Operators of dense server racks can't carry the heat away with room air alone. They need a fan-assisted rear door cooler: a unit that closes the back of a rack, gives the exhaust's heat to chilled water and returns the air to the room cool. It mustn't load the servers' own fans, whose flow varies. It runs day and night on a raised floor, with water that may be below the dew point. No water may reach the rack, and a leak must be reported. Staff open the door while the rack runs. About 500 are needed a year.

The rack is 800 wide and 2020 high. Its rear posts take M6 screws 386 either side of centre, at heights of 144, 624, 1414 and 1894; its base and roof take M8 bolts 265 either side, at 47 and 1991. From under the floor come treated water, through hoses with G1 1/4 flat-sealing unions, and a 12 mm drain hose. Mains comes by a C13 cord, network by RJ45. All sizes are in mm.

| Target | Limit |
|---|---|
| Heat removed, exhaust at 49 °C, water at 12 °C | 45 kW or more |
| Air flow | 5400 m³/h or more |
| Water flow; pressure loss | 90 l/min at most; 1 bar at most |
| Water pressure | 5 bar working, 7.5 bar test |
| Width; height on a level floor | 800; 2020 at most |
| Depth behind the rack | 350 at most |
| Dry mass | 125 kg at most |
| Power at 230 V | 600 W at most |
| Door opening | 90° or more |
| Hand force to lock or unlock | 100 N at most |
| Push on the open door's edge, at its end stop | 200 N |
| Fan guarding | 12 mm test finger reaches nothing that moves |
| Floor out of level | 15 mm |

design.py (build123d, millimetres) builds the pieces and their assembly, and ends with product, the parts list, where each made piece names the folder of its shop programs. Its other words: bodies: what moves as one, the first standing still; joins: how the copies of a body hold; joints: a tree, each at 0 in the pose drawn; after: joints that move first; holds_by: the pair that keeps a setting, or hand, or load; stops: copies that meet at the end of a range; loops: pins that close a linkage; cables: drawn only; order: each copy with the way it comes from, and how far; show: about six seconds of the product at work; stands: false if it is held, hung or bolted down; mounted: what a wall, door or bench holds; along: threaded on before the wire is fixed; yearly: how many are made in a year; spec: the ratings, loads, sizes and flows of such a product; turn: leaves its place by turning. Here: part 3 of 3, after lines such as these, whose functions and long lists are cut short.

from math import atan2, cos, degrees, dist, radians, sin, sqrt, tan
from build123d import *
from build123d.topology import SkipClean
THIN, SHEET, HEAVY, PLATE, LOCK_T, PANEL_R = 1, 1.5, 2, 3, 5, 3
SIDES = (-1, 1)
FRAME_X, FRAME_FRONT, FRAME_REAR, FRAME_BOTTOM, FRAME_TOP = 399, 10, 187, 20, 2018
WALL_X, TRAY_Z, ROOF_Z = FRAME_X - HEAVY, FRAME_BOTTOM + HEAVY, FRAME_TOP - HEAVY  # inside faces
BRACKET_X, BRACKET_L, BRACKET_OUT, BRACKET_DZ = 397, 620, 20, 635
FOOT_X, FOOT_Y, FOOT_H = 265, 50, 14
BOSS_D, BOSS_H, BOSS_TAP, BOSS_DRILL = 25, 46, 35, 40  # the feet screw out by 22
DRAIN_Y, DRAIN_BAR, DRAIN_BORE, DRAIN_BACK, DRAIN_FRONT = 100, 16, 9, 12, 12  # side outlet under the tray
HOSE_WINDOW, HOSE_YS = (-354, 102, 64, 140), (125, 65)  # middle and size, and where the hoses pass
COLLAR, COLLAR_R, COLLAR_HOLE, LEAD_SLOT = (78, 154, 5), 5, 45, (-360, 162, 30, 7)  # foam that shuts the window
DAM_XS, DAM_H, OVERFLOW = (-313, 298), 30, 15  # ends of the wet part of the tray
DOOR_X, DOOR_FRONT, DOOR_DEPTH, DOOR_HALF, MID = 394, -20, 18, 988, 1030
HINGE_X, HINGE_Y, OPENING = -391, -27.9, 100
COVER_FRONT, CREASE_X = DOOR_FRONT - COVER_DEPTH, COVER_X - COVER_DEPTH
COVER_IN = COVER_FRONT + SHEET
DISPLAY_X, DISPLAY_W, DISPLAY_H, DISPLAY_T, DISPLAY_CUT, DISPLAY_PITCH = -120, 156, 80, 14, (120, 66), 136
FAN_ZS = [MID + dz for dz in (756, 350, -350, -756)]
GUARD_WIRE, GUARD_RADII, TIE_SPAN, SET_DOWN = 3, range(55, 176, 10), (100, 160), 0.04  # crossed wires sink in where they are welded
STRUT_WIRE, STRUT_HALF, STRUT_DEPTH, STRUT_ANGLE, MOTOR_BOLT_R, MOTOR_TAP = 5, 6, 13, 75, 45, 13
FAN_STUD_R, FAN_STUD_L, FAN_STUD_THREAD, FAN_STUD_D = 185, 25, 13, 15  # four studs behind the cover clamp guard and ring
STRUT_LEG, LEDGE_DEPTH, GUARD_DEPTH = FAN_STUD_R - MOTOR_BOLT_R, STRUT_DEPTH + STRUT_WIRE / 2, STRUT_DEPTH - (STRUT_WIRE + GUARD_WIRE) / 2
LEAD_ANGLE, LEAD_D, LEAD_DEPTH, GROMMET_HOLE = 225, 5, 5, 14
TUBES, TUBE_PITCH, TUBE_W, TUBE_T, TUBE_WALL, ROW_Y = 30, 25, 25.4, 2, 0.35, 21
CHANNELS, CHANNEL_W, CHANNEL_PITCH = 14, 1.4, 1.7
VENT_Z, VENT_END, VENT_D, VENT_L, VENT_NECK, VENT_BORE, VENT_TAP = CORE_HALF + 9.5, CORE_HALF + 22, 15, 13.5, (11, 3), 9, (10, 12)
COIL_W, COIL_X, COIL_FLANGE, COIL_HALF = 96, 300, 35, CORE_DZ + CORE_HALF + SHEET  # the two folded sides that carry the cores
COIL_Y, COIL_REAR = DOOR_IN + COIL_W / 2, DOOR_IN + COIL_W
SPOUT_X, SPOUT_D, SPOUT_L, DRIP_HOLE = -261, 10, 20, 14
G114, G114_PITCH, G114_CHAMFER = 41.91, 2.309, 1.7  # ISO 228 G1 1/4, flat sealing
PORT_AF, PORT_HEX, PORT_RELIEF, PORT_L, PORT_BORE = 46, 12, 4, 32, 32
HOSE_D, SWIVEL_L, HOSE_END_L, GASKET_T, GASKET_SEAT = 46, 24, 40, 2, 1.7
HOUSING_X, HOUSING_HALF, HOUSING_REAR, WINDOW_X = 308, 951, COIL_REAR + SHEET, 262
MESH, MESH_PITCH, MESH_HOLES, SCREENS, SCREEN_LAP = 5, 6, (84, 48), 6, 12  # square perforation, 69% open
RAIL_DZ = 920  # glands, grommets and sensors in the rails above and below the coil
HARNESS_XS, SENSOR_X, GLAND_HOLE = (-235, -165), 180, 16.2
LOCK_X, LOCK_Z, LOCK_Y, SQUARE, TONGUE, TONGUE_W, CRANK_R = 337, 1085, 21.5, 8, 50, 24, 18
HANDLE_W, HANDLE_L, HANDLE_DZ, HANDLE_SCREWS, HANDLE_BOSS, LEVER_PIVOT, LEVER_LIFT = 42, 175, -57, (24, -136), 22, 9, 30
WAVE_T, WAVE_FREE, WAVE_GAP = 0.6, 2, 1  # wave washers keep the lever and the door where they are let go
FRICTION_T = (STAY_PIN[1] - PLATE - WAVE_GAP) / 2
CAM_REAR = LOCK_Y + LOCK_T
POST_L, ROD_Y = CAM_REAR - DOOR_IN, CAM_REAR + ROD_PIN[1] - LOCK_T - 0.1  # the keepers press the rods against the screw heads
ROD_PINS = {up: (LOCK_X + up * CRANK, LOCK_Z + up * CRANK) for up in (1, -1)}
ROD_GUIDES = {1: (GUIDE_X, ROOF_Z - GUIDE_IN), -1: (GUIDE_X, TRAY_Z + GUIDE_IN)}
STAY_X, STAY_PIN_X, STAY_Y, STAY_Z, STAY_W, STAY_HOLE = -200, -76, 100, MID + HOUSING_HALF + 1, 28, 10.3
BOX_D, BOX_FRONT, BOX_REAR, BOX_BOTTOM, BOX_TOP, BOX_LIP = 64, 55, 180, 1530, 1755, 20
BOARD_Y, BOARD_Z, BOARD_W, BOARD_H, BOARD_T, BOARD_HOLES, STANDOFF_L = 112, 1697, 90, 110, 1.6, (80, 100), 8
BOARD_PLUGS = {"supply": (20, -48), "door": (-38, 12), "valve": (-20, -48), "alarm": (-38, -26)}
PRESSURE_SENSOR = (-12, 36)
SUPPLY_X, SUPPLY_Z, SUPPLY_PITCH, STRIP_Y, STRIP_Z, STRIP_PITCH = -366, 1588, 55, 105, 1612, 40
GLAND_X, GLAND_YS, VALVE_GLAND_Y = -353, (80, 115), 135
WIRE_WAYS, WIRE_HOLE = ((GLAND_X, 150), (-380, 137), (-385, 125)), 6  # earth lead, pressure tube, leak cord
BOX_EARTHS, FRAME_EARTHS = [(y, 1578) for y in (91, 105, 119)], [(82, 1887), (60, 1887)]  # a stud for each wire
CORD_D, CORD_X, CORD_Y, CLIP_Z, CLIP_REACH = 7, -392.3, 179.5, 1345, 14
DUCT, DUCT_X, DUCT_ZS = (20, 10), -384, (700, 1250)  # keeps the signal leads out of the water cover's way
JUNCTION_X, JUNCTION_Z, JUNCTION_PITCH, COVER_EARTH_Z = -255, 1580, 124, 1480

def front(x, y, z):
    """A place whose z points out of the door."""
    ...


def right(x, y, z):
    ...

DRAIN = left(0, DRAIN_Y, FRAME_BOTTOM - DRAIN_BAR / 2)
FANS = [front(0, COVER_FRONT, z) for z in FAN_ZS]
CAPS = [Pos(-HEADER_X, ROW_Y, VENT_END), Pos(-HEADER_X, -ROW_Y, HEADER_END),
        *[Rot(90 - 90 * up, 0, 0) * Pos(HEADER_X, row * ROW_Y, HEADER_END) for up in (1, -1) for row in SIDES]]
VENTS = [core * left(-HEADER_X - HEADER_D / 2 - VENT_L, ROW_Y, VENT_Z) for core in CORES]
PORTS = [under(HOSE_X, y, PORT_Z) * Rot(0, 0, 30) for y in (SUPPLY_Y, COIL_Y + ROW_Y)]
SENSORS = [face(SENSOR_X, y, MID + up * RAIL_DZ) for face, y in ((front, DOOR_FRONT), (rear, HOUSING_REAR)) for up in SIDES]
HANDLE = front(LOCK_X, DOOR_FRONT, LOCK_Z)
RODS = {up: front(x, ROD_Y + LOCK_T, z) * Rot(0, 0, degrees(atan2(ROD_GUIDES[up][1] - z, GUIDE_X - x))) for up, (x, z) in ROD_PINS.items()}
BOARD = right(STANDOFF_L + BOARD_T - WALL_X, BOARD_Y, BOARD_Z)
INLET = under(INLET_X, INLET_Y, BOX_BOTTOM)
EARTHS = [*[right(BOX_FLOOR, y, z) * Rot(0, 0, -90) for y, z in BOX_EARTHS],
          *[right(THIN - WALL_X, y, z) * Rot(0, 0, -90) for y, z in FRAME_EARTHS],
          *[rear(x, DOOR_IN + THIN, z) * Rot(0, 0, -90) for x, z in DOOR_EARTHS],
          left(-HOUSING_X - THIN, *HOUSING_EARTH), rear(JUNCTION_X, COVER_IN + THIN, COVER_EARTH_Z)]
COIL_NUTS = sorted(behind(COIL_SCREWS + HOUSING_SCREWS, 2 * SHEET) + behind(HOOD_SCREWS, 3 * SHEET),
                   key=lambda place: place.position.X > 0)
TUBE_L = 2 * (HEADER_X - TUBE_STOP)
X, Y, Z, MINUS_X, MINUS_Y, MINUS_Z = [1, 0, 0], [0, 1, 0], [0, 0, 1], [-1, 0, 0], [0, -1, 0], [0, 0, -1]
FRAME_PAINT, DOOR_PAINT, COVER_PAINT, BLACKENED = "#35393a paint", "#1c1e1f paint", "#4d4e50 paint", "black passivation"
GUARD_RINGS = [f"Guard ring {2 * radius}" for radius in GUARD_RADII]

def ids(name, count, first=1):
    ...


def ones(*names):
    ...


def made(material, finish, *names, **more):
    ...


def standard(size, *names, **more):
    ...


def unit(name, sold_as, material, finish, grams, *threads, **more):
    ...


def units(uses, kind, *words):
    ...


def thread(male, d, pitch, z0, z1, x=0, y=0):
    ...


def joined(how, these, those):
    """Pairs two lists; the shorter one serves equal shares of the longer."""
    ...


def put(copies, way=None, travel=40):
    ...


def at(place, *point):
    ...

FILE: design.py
def cable(d, finish, *runs):
    """Each run is a body and the corners on it; the cable goes straight between them and rounds them."""
    corners, through = [(body, Vector(*point)) for body, *points in runs for point in points], []
    for k, ((body, start), (next_body, end)) in enumerate(zip(corners, corners[1:])):
        way, bend = (end - start).normalized(), min(5 * d, 0.4 * (end - start).length)
        through += [[body, list(start + way * bend * (k > 0)), list(way)],
                    [next_body, list(end - way * bend * (k < len(corners) - 2)), list(way)]]
    return {"d": d, "finish": finish, "through": through}

def core_stack(c):
    """Front tubes, rear tubes, fins, the four headers, crossovers, caps and pans of one core."""
    rows = [ids("Flat tube", TUBES, 1 + (2 * c + row) * TUBES) for row in range(2)]
    headers = [f"Short header-{c + 1}", f"Long header-{c + 1}", *ids("Turning header", 2, 1 + 2 * c)]
    return [*rows, ids("Fin", TUBES + 1, 1 + c * (TUBES + 1)), headers,
            ids("Crossover", 2, 1 + 2 * c), ids("Header cap", len(CAPS), 1 + c * len(CAPS)), ids("Core pan", 2, 1 + 2 * c)]


def core_joins(c):
    *rows, fins, headers, crossovers, caps, pans = core_stack(c)
    pairs = [pair for k, tubes in enumerate(rows) for others in (fins, fins[1:], [headers[k]] * TUBES, [headers[k + 2]] * TUBES)
             for pair in zip(tubes, others)]
    pairs += [(copy, header) for copy in crossovers for header in headers[2:]] + list(zip(caps, [headers[k] for k in (1, 0, 2, 3, 3, 2)]))
    pairs += [(trough, header) for trough in pans for header in headers]
    return [[a, b, "braze"] for a, b in pairs] + [[f"Vent boss-{c + 1}", headers[1], "solder"]]


def core_steps(c):
    (*rows, fins, headers, crossovers, caps, pans), (outward, inward, back) = core_stack(c), (Z, MINUS_Z, Y) if c else (MINUS_Z, Z, MINUS_Y)
    return [{"group": f"turn {c + 1}", "steps": [put(headers[2]), put(crossovers, back), put(headers[3], back)]},
            {"group": f"core {c + 1}", "steps": [
                put(rows[0] + rows[1]), put(fins, Y, 80), put(headers[:2], MINUS_X), put(f"@turn {c + 1}", X),
                put(f"@pan {2 * c + 1}", MINUS_Z, 130), put(pans[1] if c else "@pan 2", Z, 130),
                put(caps[:4], outward), put(caps[4:], inward), put(f"Vent boss-{c + 1}", MINUS_X)]}]


def pan_steps(k):
    return {"group": f"pan {k}", "steps": [put(f"Core pan-{k}"), put(ids("Pan end", 2, 2 * k - 1), Z), put(f"Pan spout-{k}", MINUS_Z)]}


def fan_steps(k):
    def four(name):
        return ids(name, 4, 4 * k - 3)

    return {"group": f"fan {k}", "steps": [
        put(four("Guard strut") + four("Guard tie")), put([f"{ring}-{k}" for ring in GUARD_RINGS], MINUS_Y),
        put([f"Fan motor-{k}", f"Fan impeller-{k}"], Y, 80), put(four("Motor bolt"), MINUS_Y)]}


def fan_lead(k, side):
    """Mains (side 1) or control (-1): from a motor over its guard, under the cover's edge and through the ring to the junction box."""
    lead, turn = FANS[k] * Rot(0, 0, LEAD_ANGLE) * Pos(0, side * LEAD_D / 2, 0), FAN_STUD_R - 1
    x, y, end = JUNCTION_X + 6 * (2 * k - 3), COVER_IN + 20 + 4 * side, 1 if FAN_ZS[k] > JUNCTION_Z else -1
    run = [at(lead, r, 0, -depth) for r, depth in ((33, LEAD_DEPTH), (turn - 18, LEAD_DEPTH), (turn, LEAD_DEPTH), (turn, 46), (turn + 40, 46))]
    return cable(LEAD_D, "dark grey rubber", ("door", *run, (x, y, run[-1][2] + 20), (x, y, JUNCTION_Z + end * 50)))


def harness(k, end):
    """Mains (0) or signals (1), from the junction box through the door into the control box; its loop pays out as the door opens."""
    x, y, z = HARNESS_XS[k], GLAND_YS[k], MID + RAIL_DZ
    door = [(JUNCTION_X + 28, -72, JUNCTION_Z + 30 * k), (-212 + 8 * k, -55, JUNCTION_Z + 60), (x, -48, z - 50), (x, DOOR_FRONT - 8, z),
            (x, HOUSING_REAR + 35, z), (x - 15, 125, z - 60), (x - 25, 125, BOX_TOP - 10)]
    frame = [(GLAND_X + 50, y + 30, BOX_TOP - 10), (GLAND_X + 45, y + 20, BOX_TOP + 100), (GLAND_X, y, BOX_TOP + 100),
             (GLAND_X, y, BOX_TOP - 15)]
    return cable(9, "black rubber", ("door", *door), ("frame", *frame, *end))


def down_from_box(x, y, duct_dx, slot_x):
    """Corners from a hole in the box's bottom, through the duct behind the water cover and through the collar."""
    duct = [(DUCT_X + duct_dx, FRAME_REAR - HEAVY - DUCT[1] / 2, z) for z in (DUCT_ZS[1] + 60, DUCT_ZS[0] - 20)]
    return [(x, y, BOX_BOTTOM + 50), (x, y, BOX_BOTTOM - 50), *duct, (slot_x, LEAD_SLOT[1], 110)]


VALVE_PLUG = BOARD * Pos(*BOARD_PLUGS["valve"])
STRIP = right(STANDOFF_L - WALL_X, STRIP_Y, STRIP_Z)
SUPPLY = front(SUPPLY_X, BOX_REAR - SHEET, SUPPLY_Z)
EARTH_ENDS = [at(place, 17, 0, 2.4) for place in EARTHS]
WIRES = [  # colour, from, over, to
    ("brown", at(INLET, -4, 14, -30), (-362, 85, 1585), at(STRIP, -10, -9, 7)),
    ("blue", at(INLET, 4, 14, -30), (-358, 95, 1585), at(STRIP, 0, -9, 7)),
    ("green", at(INLET, 0, -11.5, -30), (-382, 85, 1566), EARTH_ENDS[0]),
    ("green", EARTH_ENDS[1], (-380, 112, 1570), at(STRIP, 10, -9, 7)),
    *[(colour, at(STRIP, 10 * k - 10, 9, 7), (-372 + 5 * k, 135, 1634), at(SUPPLY, 7.62 * (k - 2), 32, 17))
      for k, colour in enumerate(("brown", "blue", "green"))],
    *[(colour, at(SUPPLY, 7.62 * (k + 1), 32, 17), (-358 + 5 * k, 148, 1636),
       at(BOARD, BOARD_PLUGS["supply"][0] + 2.5 - 5 * k, BOARD_PLUGS["supply"][1], 1)) for k, colour in enumerate(("black", "red"))]]
HOSE_ENDS = [at(port, 0, 0, PORT_L + HOSE_END_L) for port in PORTS]
WAYS = ("supply", "return")
VENT_COIL = [(-185 + 50 * cos(radians(a)), 90 + a / 30, 140 - 50 * sin(radians(a))) for a in range(180, -900, -60)]
CABLES = [
    *[cable(HOSE_D, f"{colour} rubber", (f"{way} hose", end, (*end[:2], end[2] - 60)), ("frame", *[(HOSE_WINDOW[0], y, z) for z in (100, 0)]))
      for way, colour, end, y in zip(WAYS, ("#2a1fc0", "#d41a1a"), HOSE_ENDS, HOSE_YS)],
    cable(8, "dark grey rubber", ("door", at(VENTS[1], 0, 0, 16), at(VENTS[1], 0, 0, 32), (-325, 92, 1905), (-268, 96, 1870),
                                  (-256, 86, 1250), (-256, 86, 300), *[(x, 2 * 96 - y, z) for x, y, z in VENT_COIL])),
    # condensate: from the lowest pan into the tray, and from the tray to the site's drain
    cable(12, "black rubber", ("door", *[(SPOUT_X, COIL_Y, z) for z in (MID - COIL_HALF - 5, TRAY_Z + BOSS_H + 2)])),
    cable(15, "black rubber", ("frame", at(DRAIN, 0, 0, DRAIN_FRONT), at(DRAIN, 0, 0, 300))),
    *[fan_lead(k, side) for k in range(4) for side in SIDES],
    harness(0, [(-360, 90, 1650), at(STRIP, -10, 9, 7)]),
    harness(1, [at(BOARD, *BOARD_PLUGS["door"], 20), at(BOARD, *BOARD_PLUGS["door"], 1)]),
    cable(5, "grey rubber",
          ("door", (DISPLAY_X - 40, COVER_FRONT + 18, MID), (DISPLAY_X - 60, -55, MID + 40),
           (-235, -48, 1250), (JUNCTION_X, -61, JUNCTION_Z - 30))),
    *[cable(3, "grey rubber", ("door", at(place, 0, 0, -7), at(place, 0, 0, -30),
                               *[(HOUSING_X - 5, at(place, 0, 0, -30)[1], MID + up * (RAIL_DZ + 4))
                                 for up in SIDES if place.position.Z < MID],
                               (HARNESS_XS[1], at(place, 0, 0, -30)[1], MID + RAIL_DZ))) for place in SENSORS],
    *[cable(2.5, f"{colour} plastic", ("frame", *points)) for colour, *points in WIRES],
    # earth: box to frame, frame to door, door to housing, junction box to cover
    cable(3, "green plastic", ("frame", EARTH_ENDS[2], (-345, 122, 1590), *[(*WIRE_WAYS[0], BOX_TOP + dz) for dz in (-60, 30)],
                               (-390, FRAME_EARTHS[0][0] + 15, 1845), EARTH_ENDS[3])),
    cable(4, "green plastic", ("frame", EARTH_ENDS[4], (-385, 40, 1770)), ("door", (-345, 10, 1770), EARTH_ENDS[5])),
    cable(3, "green plastic", ("door", EARTH_ENDS[6], (-320, -5, 1845), (-315, 10, 1875), EARTH_ENDS[7])),
    cable(3, "green plastic", ("door", EARTH_ENDS[8], (-300, -82, 1500), (JUNCTION_X - 28, -80, JUNCTION_Z - 35))),
    # the mains cord turns to the rack's power strip above the water cover
    cable(CORD_D, "black rubber", ("frame", at(INLET, 0, -13.5, 53), at(INLET, 0, -13.5, 110), *[(CORD_X, CORD_Y, CLIP_Z + dz) for dz in (50, -30)],
                                   *[(-345, y, CLIP_Z - 70) for y in (160, FRAME_REAR + BRACKET_OUT)])),
    # to the site's water valve
    cable(6, "grey rubber", ("frame", at(VALVE_PLUG, 0, -4, 5), at(VALVE_PLUG, 0, -18, 18),
                             *down_from_box(GLAND_X, VALVE_GLAND_Y, 5, -368), (-368, LEAD_SLOT[1], 0))),
    # brings the room's pressure from under the tray
    cable(3, "clear", ("frame", *[at(BOARD, *PRESSURE_SENSOR, z) for z in (4, 25)], (-365, WIRE_WAYS[1][1], 1640),
                       *down_from_box(*WIRE_WAYS[1], -1, -359), *[(x, LEAD_SLOT[1], FRAME_BOTTOM / 2) for x in (-359, -250)])),
    # the leak cord ends under the tray's overflow, where it is dry in use
    cable(3, "yellow plastic", ("frame", *[at(BOARD, *BOARD_PLUGS["alarm"], z) for z in (1, 22)], (-368, WIRE_WAYS[2][1], 1630),
                                *down_from_box(*WIRE_WAYS[2], -6, -351), (-351, LEAD_SLOT[1], 40),
                                *[(DAM_XS[0] - 4, y, TRAY_Z + 1.5) for y in (LEAD_SLOT[1], 2 * FRAME_FRONT)]))]

FAN = "EC axial fan 300 mm, 230 V 125 W, 1350 CFM 150 Pa, 0-10 V control, with thermal protection"
LOCK = "swing handle for a DIN half cylinder, 8 mm square drive with M6, stops at 0 and 90 degrees"
DISPLAY = "panel display 132 x 64 with six keys, 24 V 1 W"
MAINS = "IEC appliance inlet with switch and fuse, C14, 10 A, snap-in, 1.5 mm, with its fuse 5 x 20 T6.3 A"
HOSE = "EPDM water hose DN32 x 2400 with stainless rotary joint and union nut G1 1/4, 16 bar, bursts at 48 bar"
STEEL, STRONG, STAINLESS, ZINC = "steel DC01", "structural steel S355", "stainless steel 304", "zinc steel"
CLAD = "aluminium 3003 brazing sheet"
DOOR_COPIES = [
    *ones("Door panel", "Hinge bar", "Coil housing", "Water cover", "Supply pipe", "Supply port",
          "Return port", "Port brace", "Handle dish", "Lock spring", "Fan cover", "Handle recess", "Display", "Display window",
          "Junction box", "Stay plate", "Stay screw", "Stay spring"),
    "Stay nut-2", *ids("Rod screw", 2, 3),
    *ids("Earth stud", 4, 3), *[copy for kind in ("terminal", "washer", "nut") for copy in ids(f"Earth {kind}", 4, 6)],
    *[copy for count, names in {
        2: ("Short header", "Long header", "Coil side", "Vent boss", "Pipe tee", "Brace screw", "Port gasket", "Hose union", "Bleed valve",
            "Side seal", "End seal", "Friction washer", "Handle screw", "Rod post", "Post screw", "Cover cap", "Display screw",
            "Cover stud", "Stud washer", "Stud nut", "Cable gland", "Gland nut"),
        3: ("Water cover screw", "Pan spout", "Pipe elbow"), 6: ("Pan end", "Door nut", "Grommet", "Coil screen"),
        4: ("Hinge pin", "Hinge clip", "Turning header", "Crossover", "Core pan", "Header seal", "Inlet ring", "Fan motor",
            "Air sensor", *GUARD_RINGS),
        8: ("Hinge barrel", "Coil screw", "Cover nut", "Cover screw"), 9: ("Housing screw",), 2 * len(CAPS): ("Header cap",),
        16: ("Guard strut", "Guard tie", "Motor bolt", "Fan stud", "Ring nut"), len(COIL_NUTS): ("Coil nut",),
        4 * TUBES: ("Flat tube",), 2 * TUBES + 2: ("Fin",)}.items() for name in names for copy in ids(name, count)]]
SIDE_NUTS = {1: ids("Coil nut", 11), 2: ids("Coil nut", 9, 12)}
HINGE_AXIS = {"at": [HINGE_X, HINGE_Y, MID], "axis": MINUS_Z}

product = {
    "name": "Fan-assisted rear door cooler 2000 x 800",
    "yearly": 500,
    "pieces": {
        **made(STEEL, FRAME_PAINT, "Hinge upright", "Lock upright", "Frame top", "Box hood"),
        **made("mild steel S235", FRAME_PAINT, "Rack bracket"),
        **made(STRONG, FRAME_PAINT, "Stay bracket", "Keeper", "Hinge leaf"),
        **made(STAINLESS, FRAME_PAINT, "Condensate tray", "Tray dam", "Foot rib", "Drip chute"),
        **made(STAINLESS, FRAME_PAINT, "Foot boss", threads=[thread(False, 10, 1.5, 0, -BOSS_TAP)]),
        **made("stainless steel 316", FRAME_PAINT, "Drain stub"),
        # self-adhesive EPDM foam
        **made("foam", "grey foam", "Rack seal", "Rack end seal", "Side seal", "End seal", "Header seal", "Hose collar"),
        **made(STEEL, DOOR_PAINT, "Door panel", "Coil housing", "Coil screen", "Water cover", "Inlet ring"),
        **made("mild steel S235", DOOR_PAINT, "Hinge barrel", "Hinge bar"),
        **made("mild steel S235", FRAME_PAINT, "Guard strut", "Guard tie", *GUARD_RINGS),
        **made(STRONG, DOOR_PAINT, "Stay plate", "Port brace"),
        **made(STRONG, ZINC, "Door stay", "Lock cam", "Upper rod", "Lower rod"),
        **made(STEEL, COVER_PAINT, "Fan cover", "Handle recess", "Cover cap"),
        **made("mild steel S235", COVER_PAINT, "Fan stud", threads=[thread(True, 5, 0.8, FAN_STUD_L - FAN_STUD_THREAD, FAN_STUD_L)]),
        **made(CLAD, BLACKENED, "Crossover", "Header cap", "Core pan", "Pan end"),
        **made("aluminium 3003-H14", BLACKENED, "Fin", "Short header", "Long header", "Turning header", "Pan spout"),
        **made("aluminium 6063-T6", BLACKENED, "Vent boss", threads=[thread(False, VENT_TAP[0], 1, 0, -VENT_TAP[1])]),
        **made("aluminium 5052-H32", BLACKENED, "Coil side"),
        **made("aluminium 6063-T6", BLACKENED, "Pipe tee", "Supply pipe"),
        **made("aluminium 6061-T6", "aluminium", "Supply port", "Return port",
               threads=[thread(True, G114, G114_PITCH, PORT_HEX + PORT_RELIEF, PORT_L)]),
        **made("galvanised steel DX51D", ZINC, "Control box"),
        **made("FR4", "green", "Controller board"),
        **standard("ISO7380 M5x8", *[f"{use} screw" for use in ("Bracket", "Hinge", "Handle", "Post", "Cover", "Display", "Hood", "Coil",
                                                                "Housing", "Water cover", "Brace")], finish="blackened steel"),
        **standard("ISO7045 M3x6", "Board screw"), **standard("ISO7045 M3x4", "Supply screw"), **standard("ISO7089 M3", "Supply washer"),
        **standard("CLINCH M5", "Frame nut", "Door nut", "Cover nut", "Hood nut", "Coil nut"), **standard("CLINCH M6", "Rack nut"),

        **units(("Stay", "Lock"), "spring", f"wave washer 13.2 x 24 x {WAVE_T}, single wave, free height {WAVE_FREE}, 140 N/mm", "spring steel",
                "blackened steel", 1.5),
        **standard("STANDOFF M3x8", "Standoff"), **standard("STUD M5x10", "Box earth stud"), **standard("ISO4035 M10", "Foot nut"),
        **standard("NYLON M8", "Hinge washer", finish="black plastic"), **standard("DIN6799 7", "Hinge clip"),
        **units(("Cover", "Box", "Earth"), "stud", "weld stud M5 x 12, ISO 13918 PT, steel 4.8, copper plated", "mild steel S235",
                "copper plated steel", 1.7, thread(True, 5, 0.8, 2, 12)),
        **standard("ISO7089 M5", "Stud washer", "Box washer", "Earth washer"), **standard("ISO7040 M5", "Earth nut"),
        **units(("Stud", "Box", "Ring"), "nut", "flange nut M5 with nylon insert, DIN 6926", "steel", ZINC, 2.2, thread(False, 5, 0.8, 0, 7.1)),
        **unit("Stay nut", "serrated flange nut M10, DIN 6923", "steel", ZINC, 12, thread(False, 10, 1.5, 0, 10)),
        **unit("Stay screw", "shoulder screw DIN 923 M10 x 6", "steel", ZINC, 24, thread(True, 10, 1.5, 0, -13.5)),
        **unit("Stay pivot", "shoulder screw DIN 923 M10 x 10", "steel", ZINC, 28, thread(True, 10, 1.5, 0, -13.5)),
        **unit("Friction washer", f"thrust washer 13.2 x 24 x {FRICTION_T:g}, POM", "acetal (POM)", "black plastic", 0.45),
        **unit("Rod screw", "shoulder screw DIN 923 M5 x 6, with locking patch", "steel", ZINC, 5, thread(True, 5, 0.8, 0, -7)),
        **unit("Motor bolt", "hex flange bolt M6 x 16, 8.8, DIN 6921, with locking patch", "steel", ZINC, 8, thread(True, 6, 1, 0, -16)),
        **unit("Cam screw", "hex flange bolt M6 x 10, 8.8, DIN 6921, with locking patch", "steel", ZINC, 7, thread(True, 6, 1, 0, -10)),
        **unit("Hinge pin", "grooved clevis pin 8 x 150, stainless", "stainless steel 304", "stainless steel", 60),
        **unit("Rod post", "hexagon standoff M5 x 45, female both ends, 8 across flats", "steel", ZINC, 15,
               thread(False, 5, 0.8, 0, 10), thread(False, 5, 0.8, POST_L, POST_L - 10)),
        **unit("Levelling foot", "steel machine foot M10 x 40, 300 kg", "steel",
               "blackened steel", 90, thread(True, 10, 1.5, FOOT_H, FOOT_H + 40)),
        **unit("Fan motor", FAN, "aluminium", "#444546 paint", 1100,
               *[thread(False, 6, 1, -LEDGE_DEPTH, -LEDGE_DEPTH - MOTOR_TAP, *at(Rot(0, 0, STRUT_ANGLE + 90 * k), MOTOR_BOLT_R, 0, 0)[:2])
                 for k in range(4)]),
        **unit("Fan impeller", FAN, "steel", "#5a5b5d paint", 800),
        **unit("Display", DISPLAY, "ABS", "black plastic", 180, *[thread(False, 5, 0.8, 0, 8, side * DISPLAY_PITCH / 2) for side in SIDES]),
        **unit("Display window", DISPLAY, "PC", "#22303c plastic", 5),
        **unit("Handle dish", LOCK, "zinc", "black paint", 210, *[thread(False, 5, 0.8, 0, 7.5, 0, dz) for dz in HANDLE_SCREWS]),
        **unit("Handle spindle", LOCK, "steel", "black paint", 50,
               thread(False, 6, 1, DOOR_FRONT - CAM_REAR + 0.2, DOOR_FRONT - CAM_REAR + 12)),
        **unit("Handle lever", LOCK, "zinc", "black paint", 150),
        **unit("Bleed valve", "bleed valve M10 x 1 with EPDM ring and hose nipple, stainless, 16 bar",
               "stainless steel 316", "stainless steel", 16, thread(True, VENT_TAP[0], 1, 0, -10)),
        **unit("Flat tube", f"multi-port flat tube {TUBE_W} x {TUBE_T}, {CHANNELS} ports, {TUBE_L} long, braze clad, 45 bar", CLAD, BLACKENED, 36),
        **unit("Pipe elbow", "aluminium butt-weld elbow 90 degrees, 42 x 2, short radius 32", "aluminium 6063-T6", BLACKENED, 34),
        # the pieces and their grams are the hose's end; the hose is among the cables, and goes on under the floor
        **unit("Hose union", HOSE, "stainless steel 316", "stainless steel", 245, thread(False, G114, G114_PITCH, -14, 0)),
        **unit("Hose tail", HOSE, "stainless steel 316", "stainless steel", 150),
        **unit("Port gasket", "flat gasket for G1 1/4, 39 x 32 x 2, EPDM", "rubber EPDM", "black rubber", 1),
        **unit("Network jack", "RJ45 jack with magnetics, HR911105A, through-hole", "PBT-GF30 V0", "nickel", 5),
        **unit("Lead duct", "self-adhesive cable duct 20 x 10, 550 long", "PVC", "black plastic", 42),
        **unit("Air sensor", "NTC air temperature probe 10 k, M5, with lead",
               "stainless steel 304", "stainless steel", 8, thread(True, 5, 0.8, 0, -7)),
        **unit("Cable gland", "cable gland M16 x 1.5, cable 4.5 to 10 mm, nylon",
               "PA6", "black plastic", 6.4, thread(True, 16, 1.5, 0, -7)),
        **unit("Gland nut", "gland locknut M16 x 1.5, nylon", "PA6", "black plastic", 1.3, thread(False, 16, 1.5, 0, 5)),
        **unit("Grommet", "push-in cable grommet 14 x 10, EPDM", "rubber", "black rubber", 1, flexible=True),
        **unit("Wire grommet", "push-in cable grommet 6 x 4, EPDM", "rubber", "black rubber", 0.2, flexible=True),
        **unit("Cord clip", "strain relief cable clamp for a 7 mm cord, eye 7", "PA6", "black plastic", 1),
        **unit("Earth terminal", "crimp ring terminal M5, 1.5-2.5 mm2", "copper", "tin", 0.8),
        **unit("Mains inlet", MAINS, "PA6", "black plastic", 27), **unit("Mains switch", MAINS, "PC", "red plastic", 1.5),
        **unit("Mains plug", "mains cord 3 x 1.0 mm2 with C13 connector, 10 A", "PVC", "black plastic", 30),
        **unit("Power supply", "enclosed power supply 230 V to 24 V 25 W, 78 x 51 x 28", "aluminium",
               "aluminium", 170, *[thread(False, 3, 0.5, 0, 2, 0, end * SUPPLY_PITCH / 2) for end in SIDES]),
        **unit("Terminal block", "terminal block, 3 poles, 2.5 mm2, 450 V, 24 A", "PA6", "white plastic", 14),
        **unit("Junction box", "junction box with plug terminals for four fans, 250 V 10 A", "PC V0", "grey plastic", 110)},
    "bodies": {
        "frame": ["Hinge upright-1"], "door": DOOR_COPIES, "stay": ["Door stay-1"],
        "lever": ["Handle lever-1"], "upper rod": ["Upper rod-1"], "lower rod": ["Lower rod-1"],
        "cam": [*ones("Handle spindle", "Lock cam", "Cam screw"), *ids("Rod screw", 2)], "rocker": ["Mains switch-1"],
        **{f"{way} hose": [f"Hose tail-{k}"] for k, way in enumerate(WAYS, 1)},
        **{f"rotor {k}": [f"Fan impeller-{k}"] for k in range(1, 5)}},
    "joins": [
        # frame: TIG at the corners, in the tray and along the stay's bracket; spot welds on the keepers, stud welds
        *[[rail, upright, "weld"] for rail in ones("Frame top", "Condensate tray") for upright in ones("Hinge upright", "Lock upright")],
        *joined("weld", ones("Tray dam", "Drain stub") + ids("Foot boss", 2) + ids("Foot rib", 3), ["Condensate tray-1"]),
        *joined("weld", ids("Foot rib", 2), ids("Foot boss", 2)), ["Drip chute-1", "Foot rib-3", "weld"],
        ["Hose collar-1", "Drip chute-1", "glue"], ["Lead duct-1", "Hinge upright-1", "glue"],
        *joined("weld", ids("Keeper", 3), ones("Lock upright", "Frame top", "Condensate tray")),
        *joined("weld", ids("Earth stud", 2) + ids("Box stud", 5), ["Hinge upright-1"]), ["Stay bracket-1", "Frame top-1", "weld"],
        *joined("press", ids("Rack nut", 8), ids("Rack bracket", 4)),
        *joined("press", ids("Frame nut", 16), ones("Hinge upright", "Lock upright", "Hinge upright", "Hinge upright")),
        *joined("glue", ids("Rack seal", 2) + ids("Rack end seal", 2), ones("Hinge upright", "Lock upright", "Condensate tray", "Frame top")),
        *joined("glue", ids("Side seal", 2) + ids("End seal", 2), ["Door panel-1"]),
        # coil: each core goes through the furnace once, with its pans; the filler is the cladding of tubes, crossovers, caps and pans
        *core_joins(0), *core_joins(1),
        *joined("braze", ids("Pan end", 6), ids("Core pan", 3)), *joined("braze", ids("Pan spout", 3), ids("Core pan", 3)),
        # vent bosses and tees are flame brazed with AlSi12 filler (4047); the pipework and the sides are TIG welded
        *joined("solder", ["Long header-1", "Short header-2", "Short header-1", "Long header-2"], ids("Pipe tee", 2)),
        *joined("weld", ids("Pipe tee", 2) + ones("Supply port"), ids("Pipe elbow", 3)), ["Return port-1", "Pipe elbow-2", "weld"],
        *joined("weld", ["Pipe elbow-1", "Pipe elbow-3"], ["Supply pipe-1"]),
        *[[trough, side, "weld"] for trough in ids("Core pan", 4) for side in ids("Coil side", 2)],
        *[[copy, f"Coil side-{k}", "press"] for k, nuts in SIDE_NUTS.items() for copy in nuts],
        *joined("glue", ids("Header seal", 4), ids("Coil side", 2)),
        # door and cover: TIG, ground flush on the cover; stud welds; the stay's plate, screens, fan studs and guards are resistance welded
        *joined("weld", ids("Hinge barrel", 8) + ["Hinge bar-1"] + ids("Earth stud", 2, 3), ["Door panel-1"]),
        *joined("press", ids("Door nut", 2), ["Door panel-1"]), *joined("press", ids("Door nut", 4, 3), ["Coil housing-1"]),
        *joined("weld", ["Stay plate-1", "Earth stud-5"] + ids("Coil screen", SCREENS), ["Coil housing-1"]),
        *[["Fan cover-1", copy, "weld"]
          for copy in ["Handle recess-1", "Earth stud-6"] + ids("Cover cap", 2) + ids("Cover stud", 2) + ids("Fan stud", 16)],
        *joined("press", ids("Cover nut", 8), ["Fan cover-1"]),
        ["Display window-1", "Display-1", "glue"],  # the display is bought with its window fitted
        *[join for ring in GUARD_RINGS for join in joined("weld", ids("Guard strut", 16), ids(ring, 4))],
        *[join for radius in GUARD_RADII if TIE_SPAN[0] < radius < TIE_SPAN[1]
          for join in joined("weld", ids("Guard tie", 16), ids(f"Guard ring {2 * radius}", 4))],
        *joined("snap", ids("Grommet", 2), ["Door panel-1"]), *joined("snap", ids("Grommet", 4, 3), ids("Inlet ring", 4)),
        # control box
        ["Network jack-1", "Controller board-1", "solder"],
        *joined("press", ids("Hood nut", 3) + ids("Standoff", 6) + ids("Box earth stud", 3), ["Control box-1"]),
        *joined("snap", ids("Wire grommet", 3) + ["Mains inlet-1"], ["Control box-1"]),
        ["Mains plug-1", "Mains inlet-1", "press"]],  # plugged in by hand, and held by its contacts and the cord clip
    "joints": [
        {"name": "door", "type": "hinge", "on": "frame", "moves": "door", **HINGE_AXIS,
         "range": [0, OPENING], "after": {"lift": LEVER_LIFT, "latch": 90}, "holds_by": ["Friction washer-2", "Door stay-1"]},
        *[{"name": f"{way} swivel", "type": "hinge", "on": "door", "moves": f"{way} hose", "at": end, "axis": Z}
          for way, end in zip(WAYS, HOSE_ENDS)],
        {"name": "stay", "type": "hinge", "on": "frame", "moves": "stay", "at": [STAY_X, STAY_Y, STAY_Z], "axis": MINUS_Z},
        {"name": "latch", "type": "hinge", "on": "door", "moves": "cam", "at": [LOCK_X, LOCK_Y, LOCK_Z], "axis": Y,
         "range": [0, 90], "after": {"lift": LEVER_LIFT}, "holds_by": ["Lock spring-1", "Lock cam-1"]},
        # folded, the lever is held by the catch of its lock cylinder
        {"name": "lift", "type": "hinge", "on": "cam", "moves": "lever",
         "at": at(HANDLE, 0, 0, LEVER_PIVOT), "axis": MINUS_X, "range": [0, LEVER_LIFT], "holds_by": "hand"},
        *[{"name": rod, "type": "hinge", "on": "cam", "moves": rod, "at": [x, ROD_Y, z], "axis": Y}
          for rod, (x, z) in zip(("upper rod", "lower rod"), ROD_PINS.values())],
        *[{"name": f"fan {k + 1}", "type": "hinge", "on": "door", "moves": f"rotor {k + 1}", "at": [0, COVER_FRONT, z], "axis": Y}
          for k, z in enumerate(FAN_ZS)],
        {"name": "mains", "type": "hinge", "on": "frame", "moves": "rocker", "at": at(INLET, 0, 14, 2), "axis": MINUS_Y, "range": [0, 18]}],
    "loops": [
        {"between": ["stay", "door"], "type": "slot", "at": [STAY_PIN_X, STAY_Y, STAY_Z + PLATE], "axis": Z, "along": X},
        *[{"between": [rod, "door"], "type": "slot", "at": [ROD_GUIDES[up][0], ROD_Y + LOCK_T / 2, ROD_GUIDES[up][1]],
           "axis": Y, "along": list(RODS[up].x_axis.direction)} for rod, up in (("upper rod", 1), ("lower rod", -1))]],
    "stops": [{"joint": "door", "at": OPENING, "between": ["Door stay-1", "Stay screw-1"]}],
    "cables": CABLES,
    "order": [
        *[pan_steps(k) for k in range(1, 4)], *core_steps(0), *core_steps(1),
        *[{"group": f"side {k}", "steps": [put(f"Coil side-{k}"), put(nuts[:4], Y, 20), put(nuts[4:], MINUS_Y, 20)]}
          for k, nuts in SIDE_NUTS.items()],
        {"group": "coil", "steps": [
            put(ids("Pipe tee", 2)), put("@core 1", MINUS_Z), put("@core 2", Z), put("@side 1", MINUS_X, 60), put("@side 2", X, 60),
            put(ids("Pipe elbow", 2), MINUS_X), put("Supply pipe-1", Y), put("Pipe elbow-3", Y),
            put(ones("Supply port", "Return port"), MINUS_Z, 80)]},
        {"group": "sealed coil", "steps": [
            put("@coil"), *[put(ids("Header seal", 2, first), [[run, 0, 0], [0, -40, 0]]) for first, run in ((1, 13), (3, -13))]]},
        *[fan_steps(k) for k in range(1, 5)],
        {"group": "cover", "steps": [
            put("Fan cover-1"),
            *[put(ids("Cover nut", 4, first), [[0, -5, 0], [run, 0, 0], [0, 40, 0]]) for first, run in ((1, 40), (5, -40))],
            put("Handle recess-1", [[-70, 0, 0], [0, 100, 0]]), put("Cover cap-1", MINUS_Z),
            put("Cover cap-2", Z), put(ids("Cover stud", 2) + ids("Fan stud", 16) + ["Earth stud-6"], Y, 80),
            put(["Junction box-1", "Earth terminal-9"], Y, 80),
            *[put(f"@fan {k}", Y, 100) for k in range(1, 5)], put(ids("Inlet ring", 4), Y, 100),
            put(ids("Ring nut", 16) + ids("Grommet", 4, 3), Y, 80),
            *[put(ids(f"Stud {kind}", 2) + [f"Earth {kind}-9"], Y, 80) for kind in ("washer", "nut")],
            put(ones("Display", "Display window"), MINUS_Y), put(ids("Display screw", 2), Y, 80)]},
        {"group": "housing", "steps": [
            put("Coil housing-1"), *[put(screen, MINUS_Y, 110) for screen in ids("Coil screen", SCREENS)],
            put(ids("Door nut", 2, 3), MINUS_Y, 110), put(ids("Door nut", 2, 5), [[10, 0, 0], [0, -100, 0]]),
            put("Stay plate-1", Y), *[put(copy, MINUS_X) for copy in ("Earth stud-5", "Earth terminal-8", "Earth washer-8", "Earth nut-8")],
            put(ids("Cable gland", 2) + ids("Air sensor", 2, 3), Y), put(ids("Gland nut", 2), MINUS_Y, 110),
            *[put(copy, Z) for copy in ("Friction washer-1", "Door stay-1", "Friction washer-2", "Stay spring-1", "Stay screw-1")],
            put("Stay nut-2", MINUS_Z)]},
        {"group": "door", "steps": [
            put("Door panel-1"), put(ids("Hinge barrel", 8), MINUS_Y),
            put(["Hinge bar-1"] + ids("Earth stud", 2, 3) + ids("Door nut", 2), Y), put(ids("Grommet", 2) + ids("Air sensor", 2), MINUS_Y),
            put(ones("Handle dish", "Handle spindle", "Handle lever"), MINUS_Y, 60),
            put(ids("Handle screw", 2) + ids("Rod post", 2) + ["Lock spring-1"], Y),
            *[put(ids(f"Earth {kind}", 2, 6), Y) for kind in ("terminal", "washer", "nut")],
            put("@sealed coil", Y), put(ids("Coil screw", 8) + ids("Post screw", 2), MINUS_Y),
            put("@housing", Y, 120), put(ids("Housing screw", 9), Y), put(ids("Bleed valve", 2), MINUS_X, 25),
            put("@cover", MINUS_Y), put(ids("Cover screw", 8), Y, 20), put(ids("Side seal", 2), Y), put(ids("End seal", 2), Y),
            put("Port brace-1", MINUS_Z), put(ids("Brace screw", 2), MINUS_X, 20),
            put(ids("Port gasket", 2), MINUS_Z), *[put([f"Hose union-{k}", f"Hose tail-{k}"], MINUS_Z) for k in (1, 2)],
            put("Water cover-1", Y, 110), put(ids("Water cover screw", 3), Y)]},
        {"group": "board", "steps": [put("Controller board-1"), put("Network jack-1", X)]},
        {"group": "box", "steps": [
            put("Control box-1"), put(ids("Standoff", 6) + ids("Box earth stud", 3), MINUS_X),
            put(ids("Hood nut", 2), [[0, 10, 0], [70, 0, 0]]), put("Hood nut-3", [[-5, 0, 0], [0, -20, 0], [20, 0, 0]]),
            put("Power supply-1", [[0, -22, 0], [70, 0, 0]]), put(ids("Supply washer", 2), Y), put(ids("Supply screw", 2), Y),
            put("@board", [[0, 0, -4], [70, 0, 0]]), put(["Terminal block-1"] + ids("Earth terminal", 3), X, 70),
            put(ids("Board screw", 6) + ids("Earth washer", 3), X, 70), put(ids("Earth nut", 3), X, 70),
            put(ones("Mains inlet", "Mains switch"), MINUS_Z),
            put(ids("Cable gland", 2, 3) + ["Wire grommet-1"], Z), put(["Cable gland-5"] + ids("Wire grommet", 2, 2), MINUS_Z),
            put(ids("Gland nut", 2, 3), [[0, 0, -10], [50, 0, 0]]), put("Gland nut-5", [[0, 0, 8], [50, 0, 0]])]},
        *[{"group": f"bracket {k}", "steps": [put(f"Rack bracket-{k}"), put(ids("Rack nut", 2, 2 * k - 1), [[0, -5, 0], [run, 0, 0]])]}
          for k, run in enumerate((30, 30, -30, -30), 1)],
        {"group": "hinge side", "steps": [
            put("Hinge upright-1"),
            put(ids("Frame nut", 4), [[0, -10, 0], [60, 0, 0]]), put(ids("Frame nut", 8, 9), [[0, 10, 0], [60, 0, 0]])]},
        {"group": "lock side", "steps": [put("Lock upright-1"), put(ids("Frame nut", 4, 5), [[0, -10, 0], [-60, 0, 0]])]},
        put("Condensate tray-1"), put("Drain stub-1", MINUS_Z), put(ids("Foot boss", 2) + ["Tray dam-1", "Keeper-3"], Z, 60),
        put(ids("Foot rib", 3), Z, 60), put("Drip chute-1", Z),
        put("@hinge side", MINUS_X), put("@lock side", X), put("Frame top-1", Z, 60),
        put(["Keeper-2", "Stay bracket-1"], MINUS_Z, 60), put("Keeper-1", MINUS_X, 60),
        put(ids("Earth stud", 2) + ids("Box stud", 5), X, 60),
        put(ids("Foot nut", 2), MINUS_Z, 10), put(ids("Levelling foot", 2), MINUS_Z, 50),
        *[put(f"@bracket {k}", Y) for k in range(1, 5)], put(ids("Bracket screw", 8), Y),
        put(ids("Hinge leaf", 4), MINUS_Y), put(ids("Hinge screw", 8), MINUS_Y, 60),
        put(ids("Rack seal", 2), Y), put(ids("Rack end seal", 2), Y), put("Hose collar-1", [[0, 0, 70], [60, 0, 0], [0, 200, 0]]),
        put("Lead duct-1", [[0, -10, 0], [60, 0, 0]]),
        put("@box", X, 80), put("Cord clip-1", X, 60), put(ids("Earth terminal", 2, 4), X),
        *[put(ids(f"Box {kind}", 5) + ids(f"Earth {kind}", 2, 4), X, 70) for kind in ("washer", "nut")], put("Box hood-1", X, 80),
        put(ids("Hood screw", 2), MINUS_Y, 20), put("Hood screw-3", X), put("Mains plug-1", MINUS_Z), put(ids("Hinge washer", 4), Z),
        put("@door", MINUS_Y, 300) | {"turn": {**HINGE_AXIS, "angle": 90}},
        put(ids("Hinge pin", 4), Z, 160), put(ids("Hinge clip", 4), MINUS_X), put("Stay pivot-1", [[0, 0, -60], [0, 200, 0]]),
        put("Stay nut-1", [[0, 0, 12], [50, 50, 0], [0, 0, -60], [0, 100, 0]]),
        put("Lock cam-1", [[0, 80, 0], [-40, 0, 0], [0, 120, 0]]), put("Cam screw-1", Y, 200),
        *[put(rod, [[0, 30, 0], [0, 0, -up * 50], [0, 170, 0]]) for rod, up in (("Upper rod-1", 1), ("Lower rod-1", -1))],
        put(ids("Rod screw", 4), Y, 200)],
    "show": [
        {"move": {f"fan {k}": 1080 for k in range(1, 5)}, "seconds": 2, "steady": True}, {"move": {"lift": LEVER_LIFT}, "seconds": 0.5},
        {"move": {"latch": 90}, "seconds": 0.7},
        *[{"move": dict.fromkeys(("door", "supply swivel", "return swivel"), angle), "seconds": 1.7} for angle in (OPENING, 0)]],
    "stands": False,
    # top and tray are bolted to the rack too, and the feet carry the weight; the rack must be anchored or loaded
    "mounted": ids("Rack bracket", 4),
    "spec": {
        "size": [2 * FRAME_X, None, FRAME_TOP], "grams": 112000, "volts": 230, "watts": 530,
        "mates": [["Supply port-1", "G1 1/4"], ["Return port-1", "G1 1/4"], ["Mains inlet-1", "C14"], ["Network jack-1", "RJ45 jack"]],
        # nothing is hot-swapped: the fans are bolted behind the cover, which comes off with the mains switched off
        "air": {"in": Y, "watts": 50000, "rise": 25},  # 6000 m3/h from 49 to 24 C, with all four fans running; there is no spare one
        "loads": [{"joint": "door", "newtons": 200}, {"joint": "latch", "newtons": 200}, {"in": "Long header-1", "bar": 5}],
        "loop": {"of": "water", "lpm": 80, "bar": 5, "drop_bar": 1, "inlet": 12},  # treated water with an inhibitor for aluminium
        "flows": [{"of": "water", "bar": 5, "in": at(PORTS[0], 0, 0, PORT_L - 4), "out": at(PORTS[1], 0, 0, PORT_L - 4)}]},
}
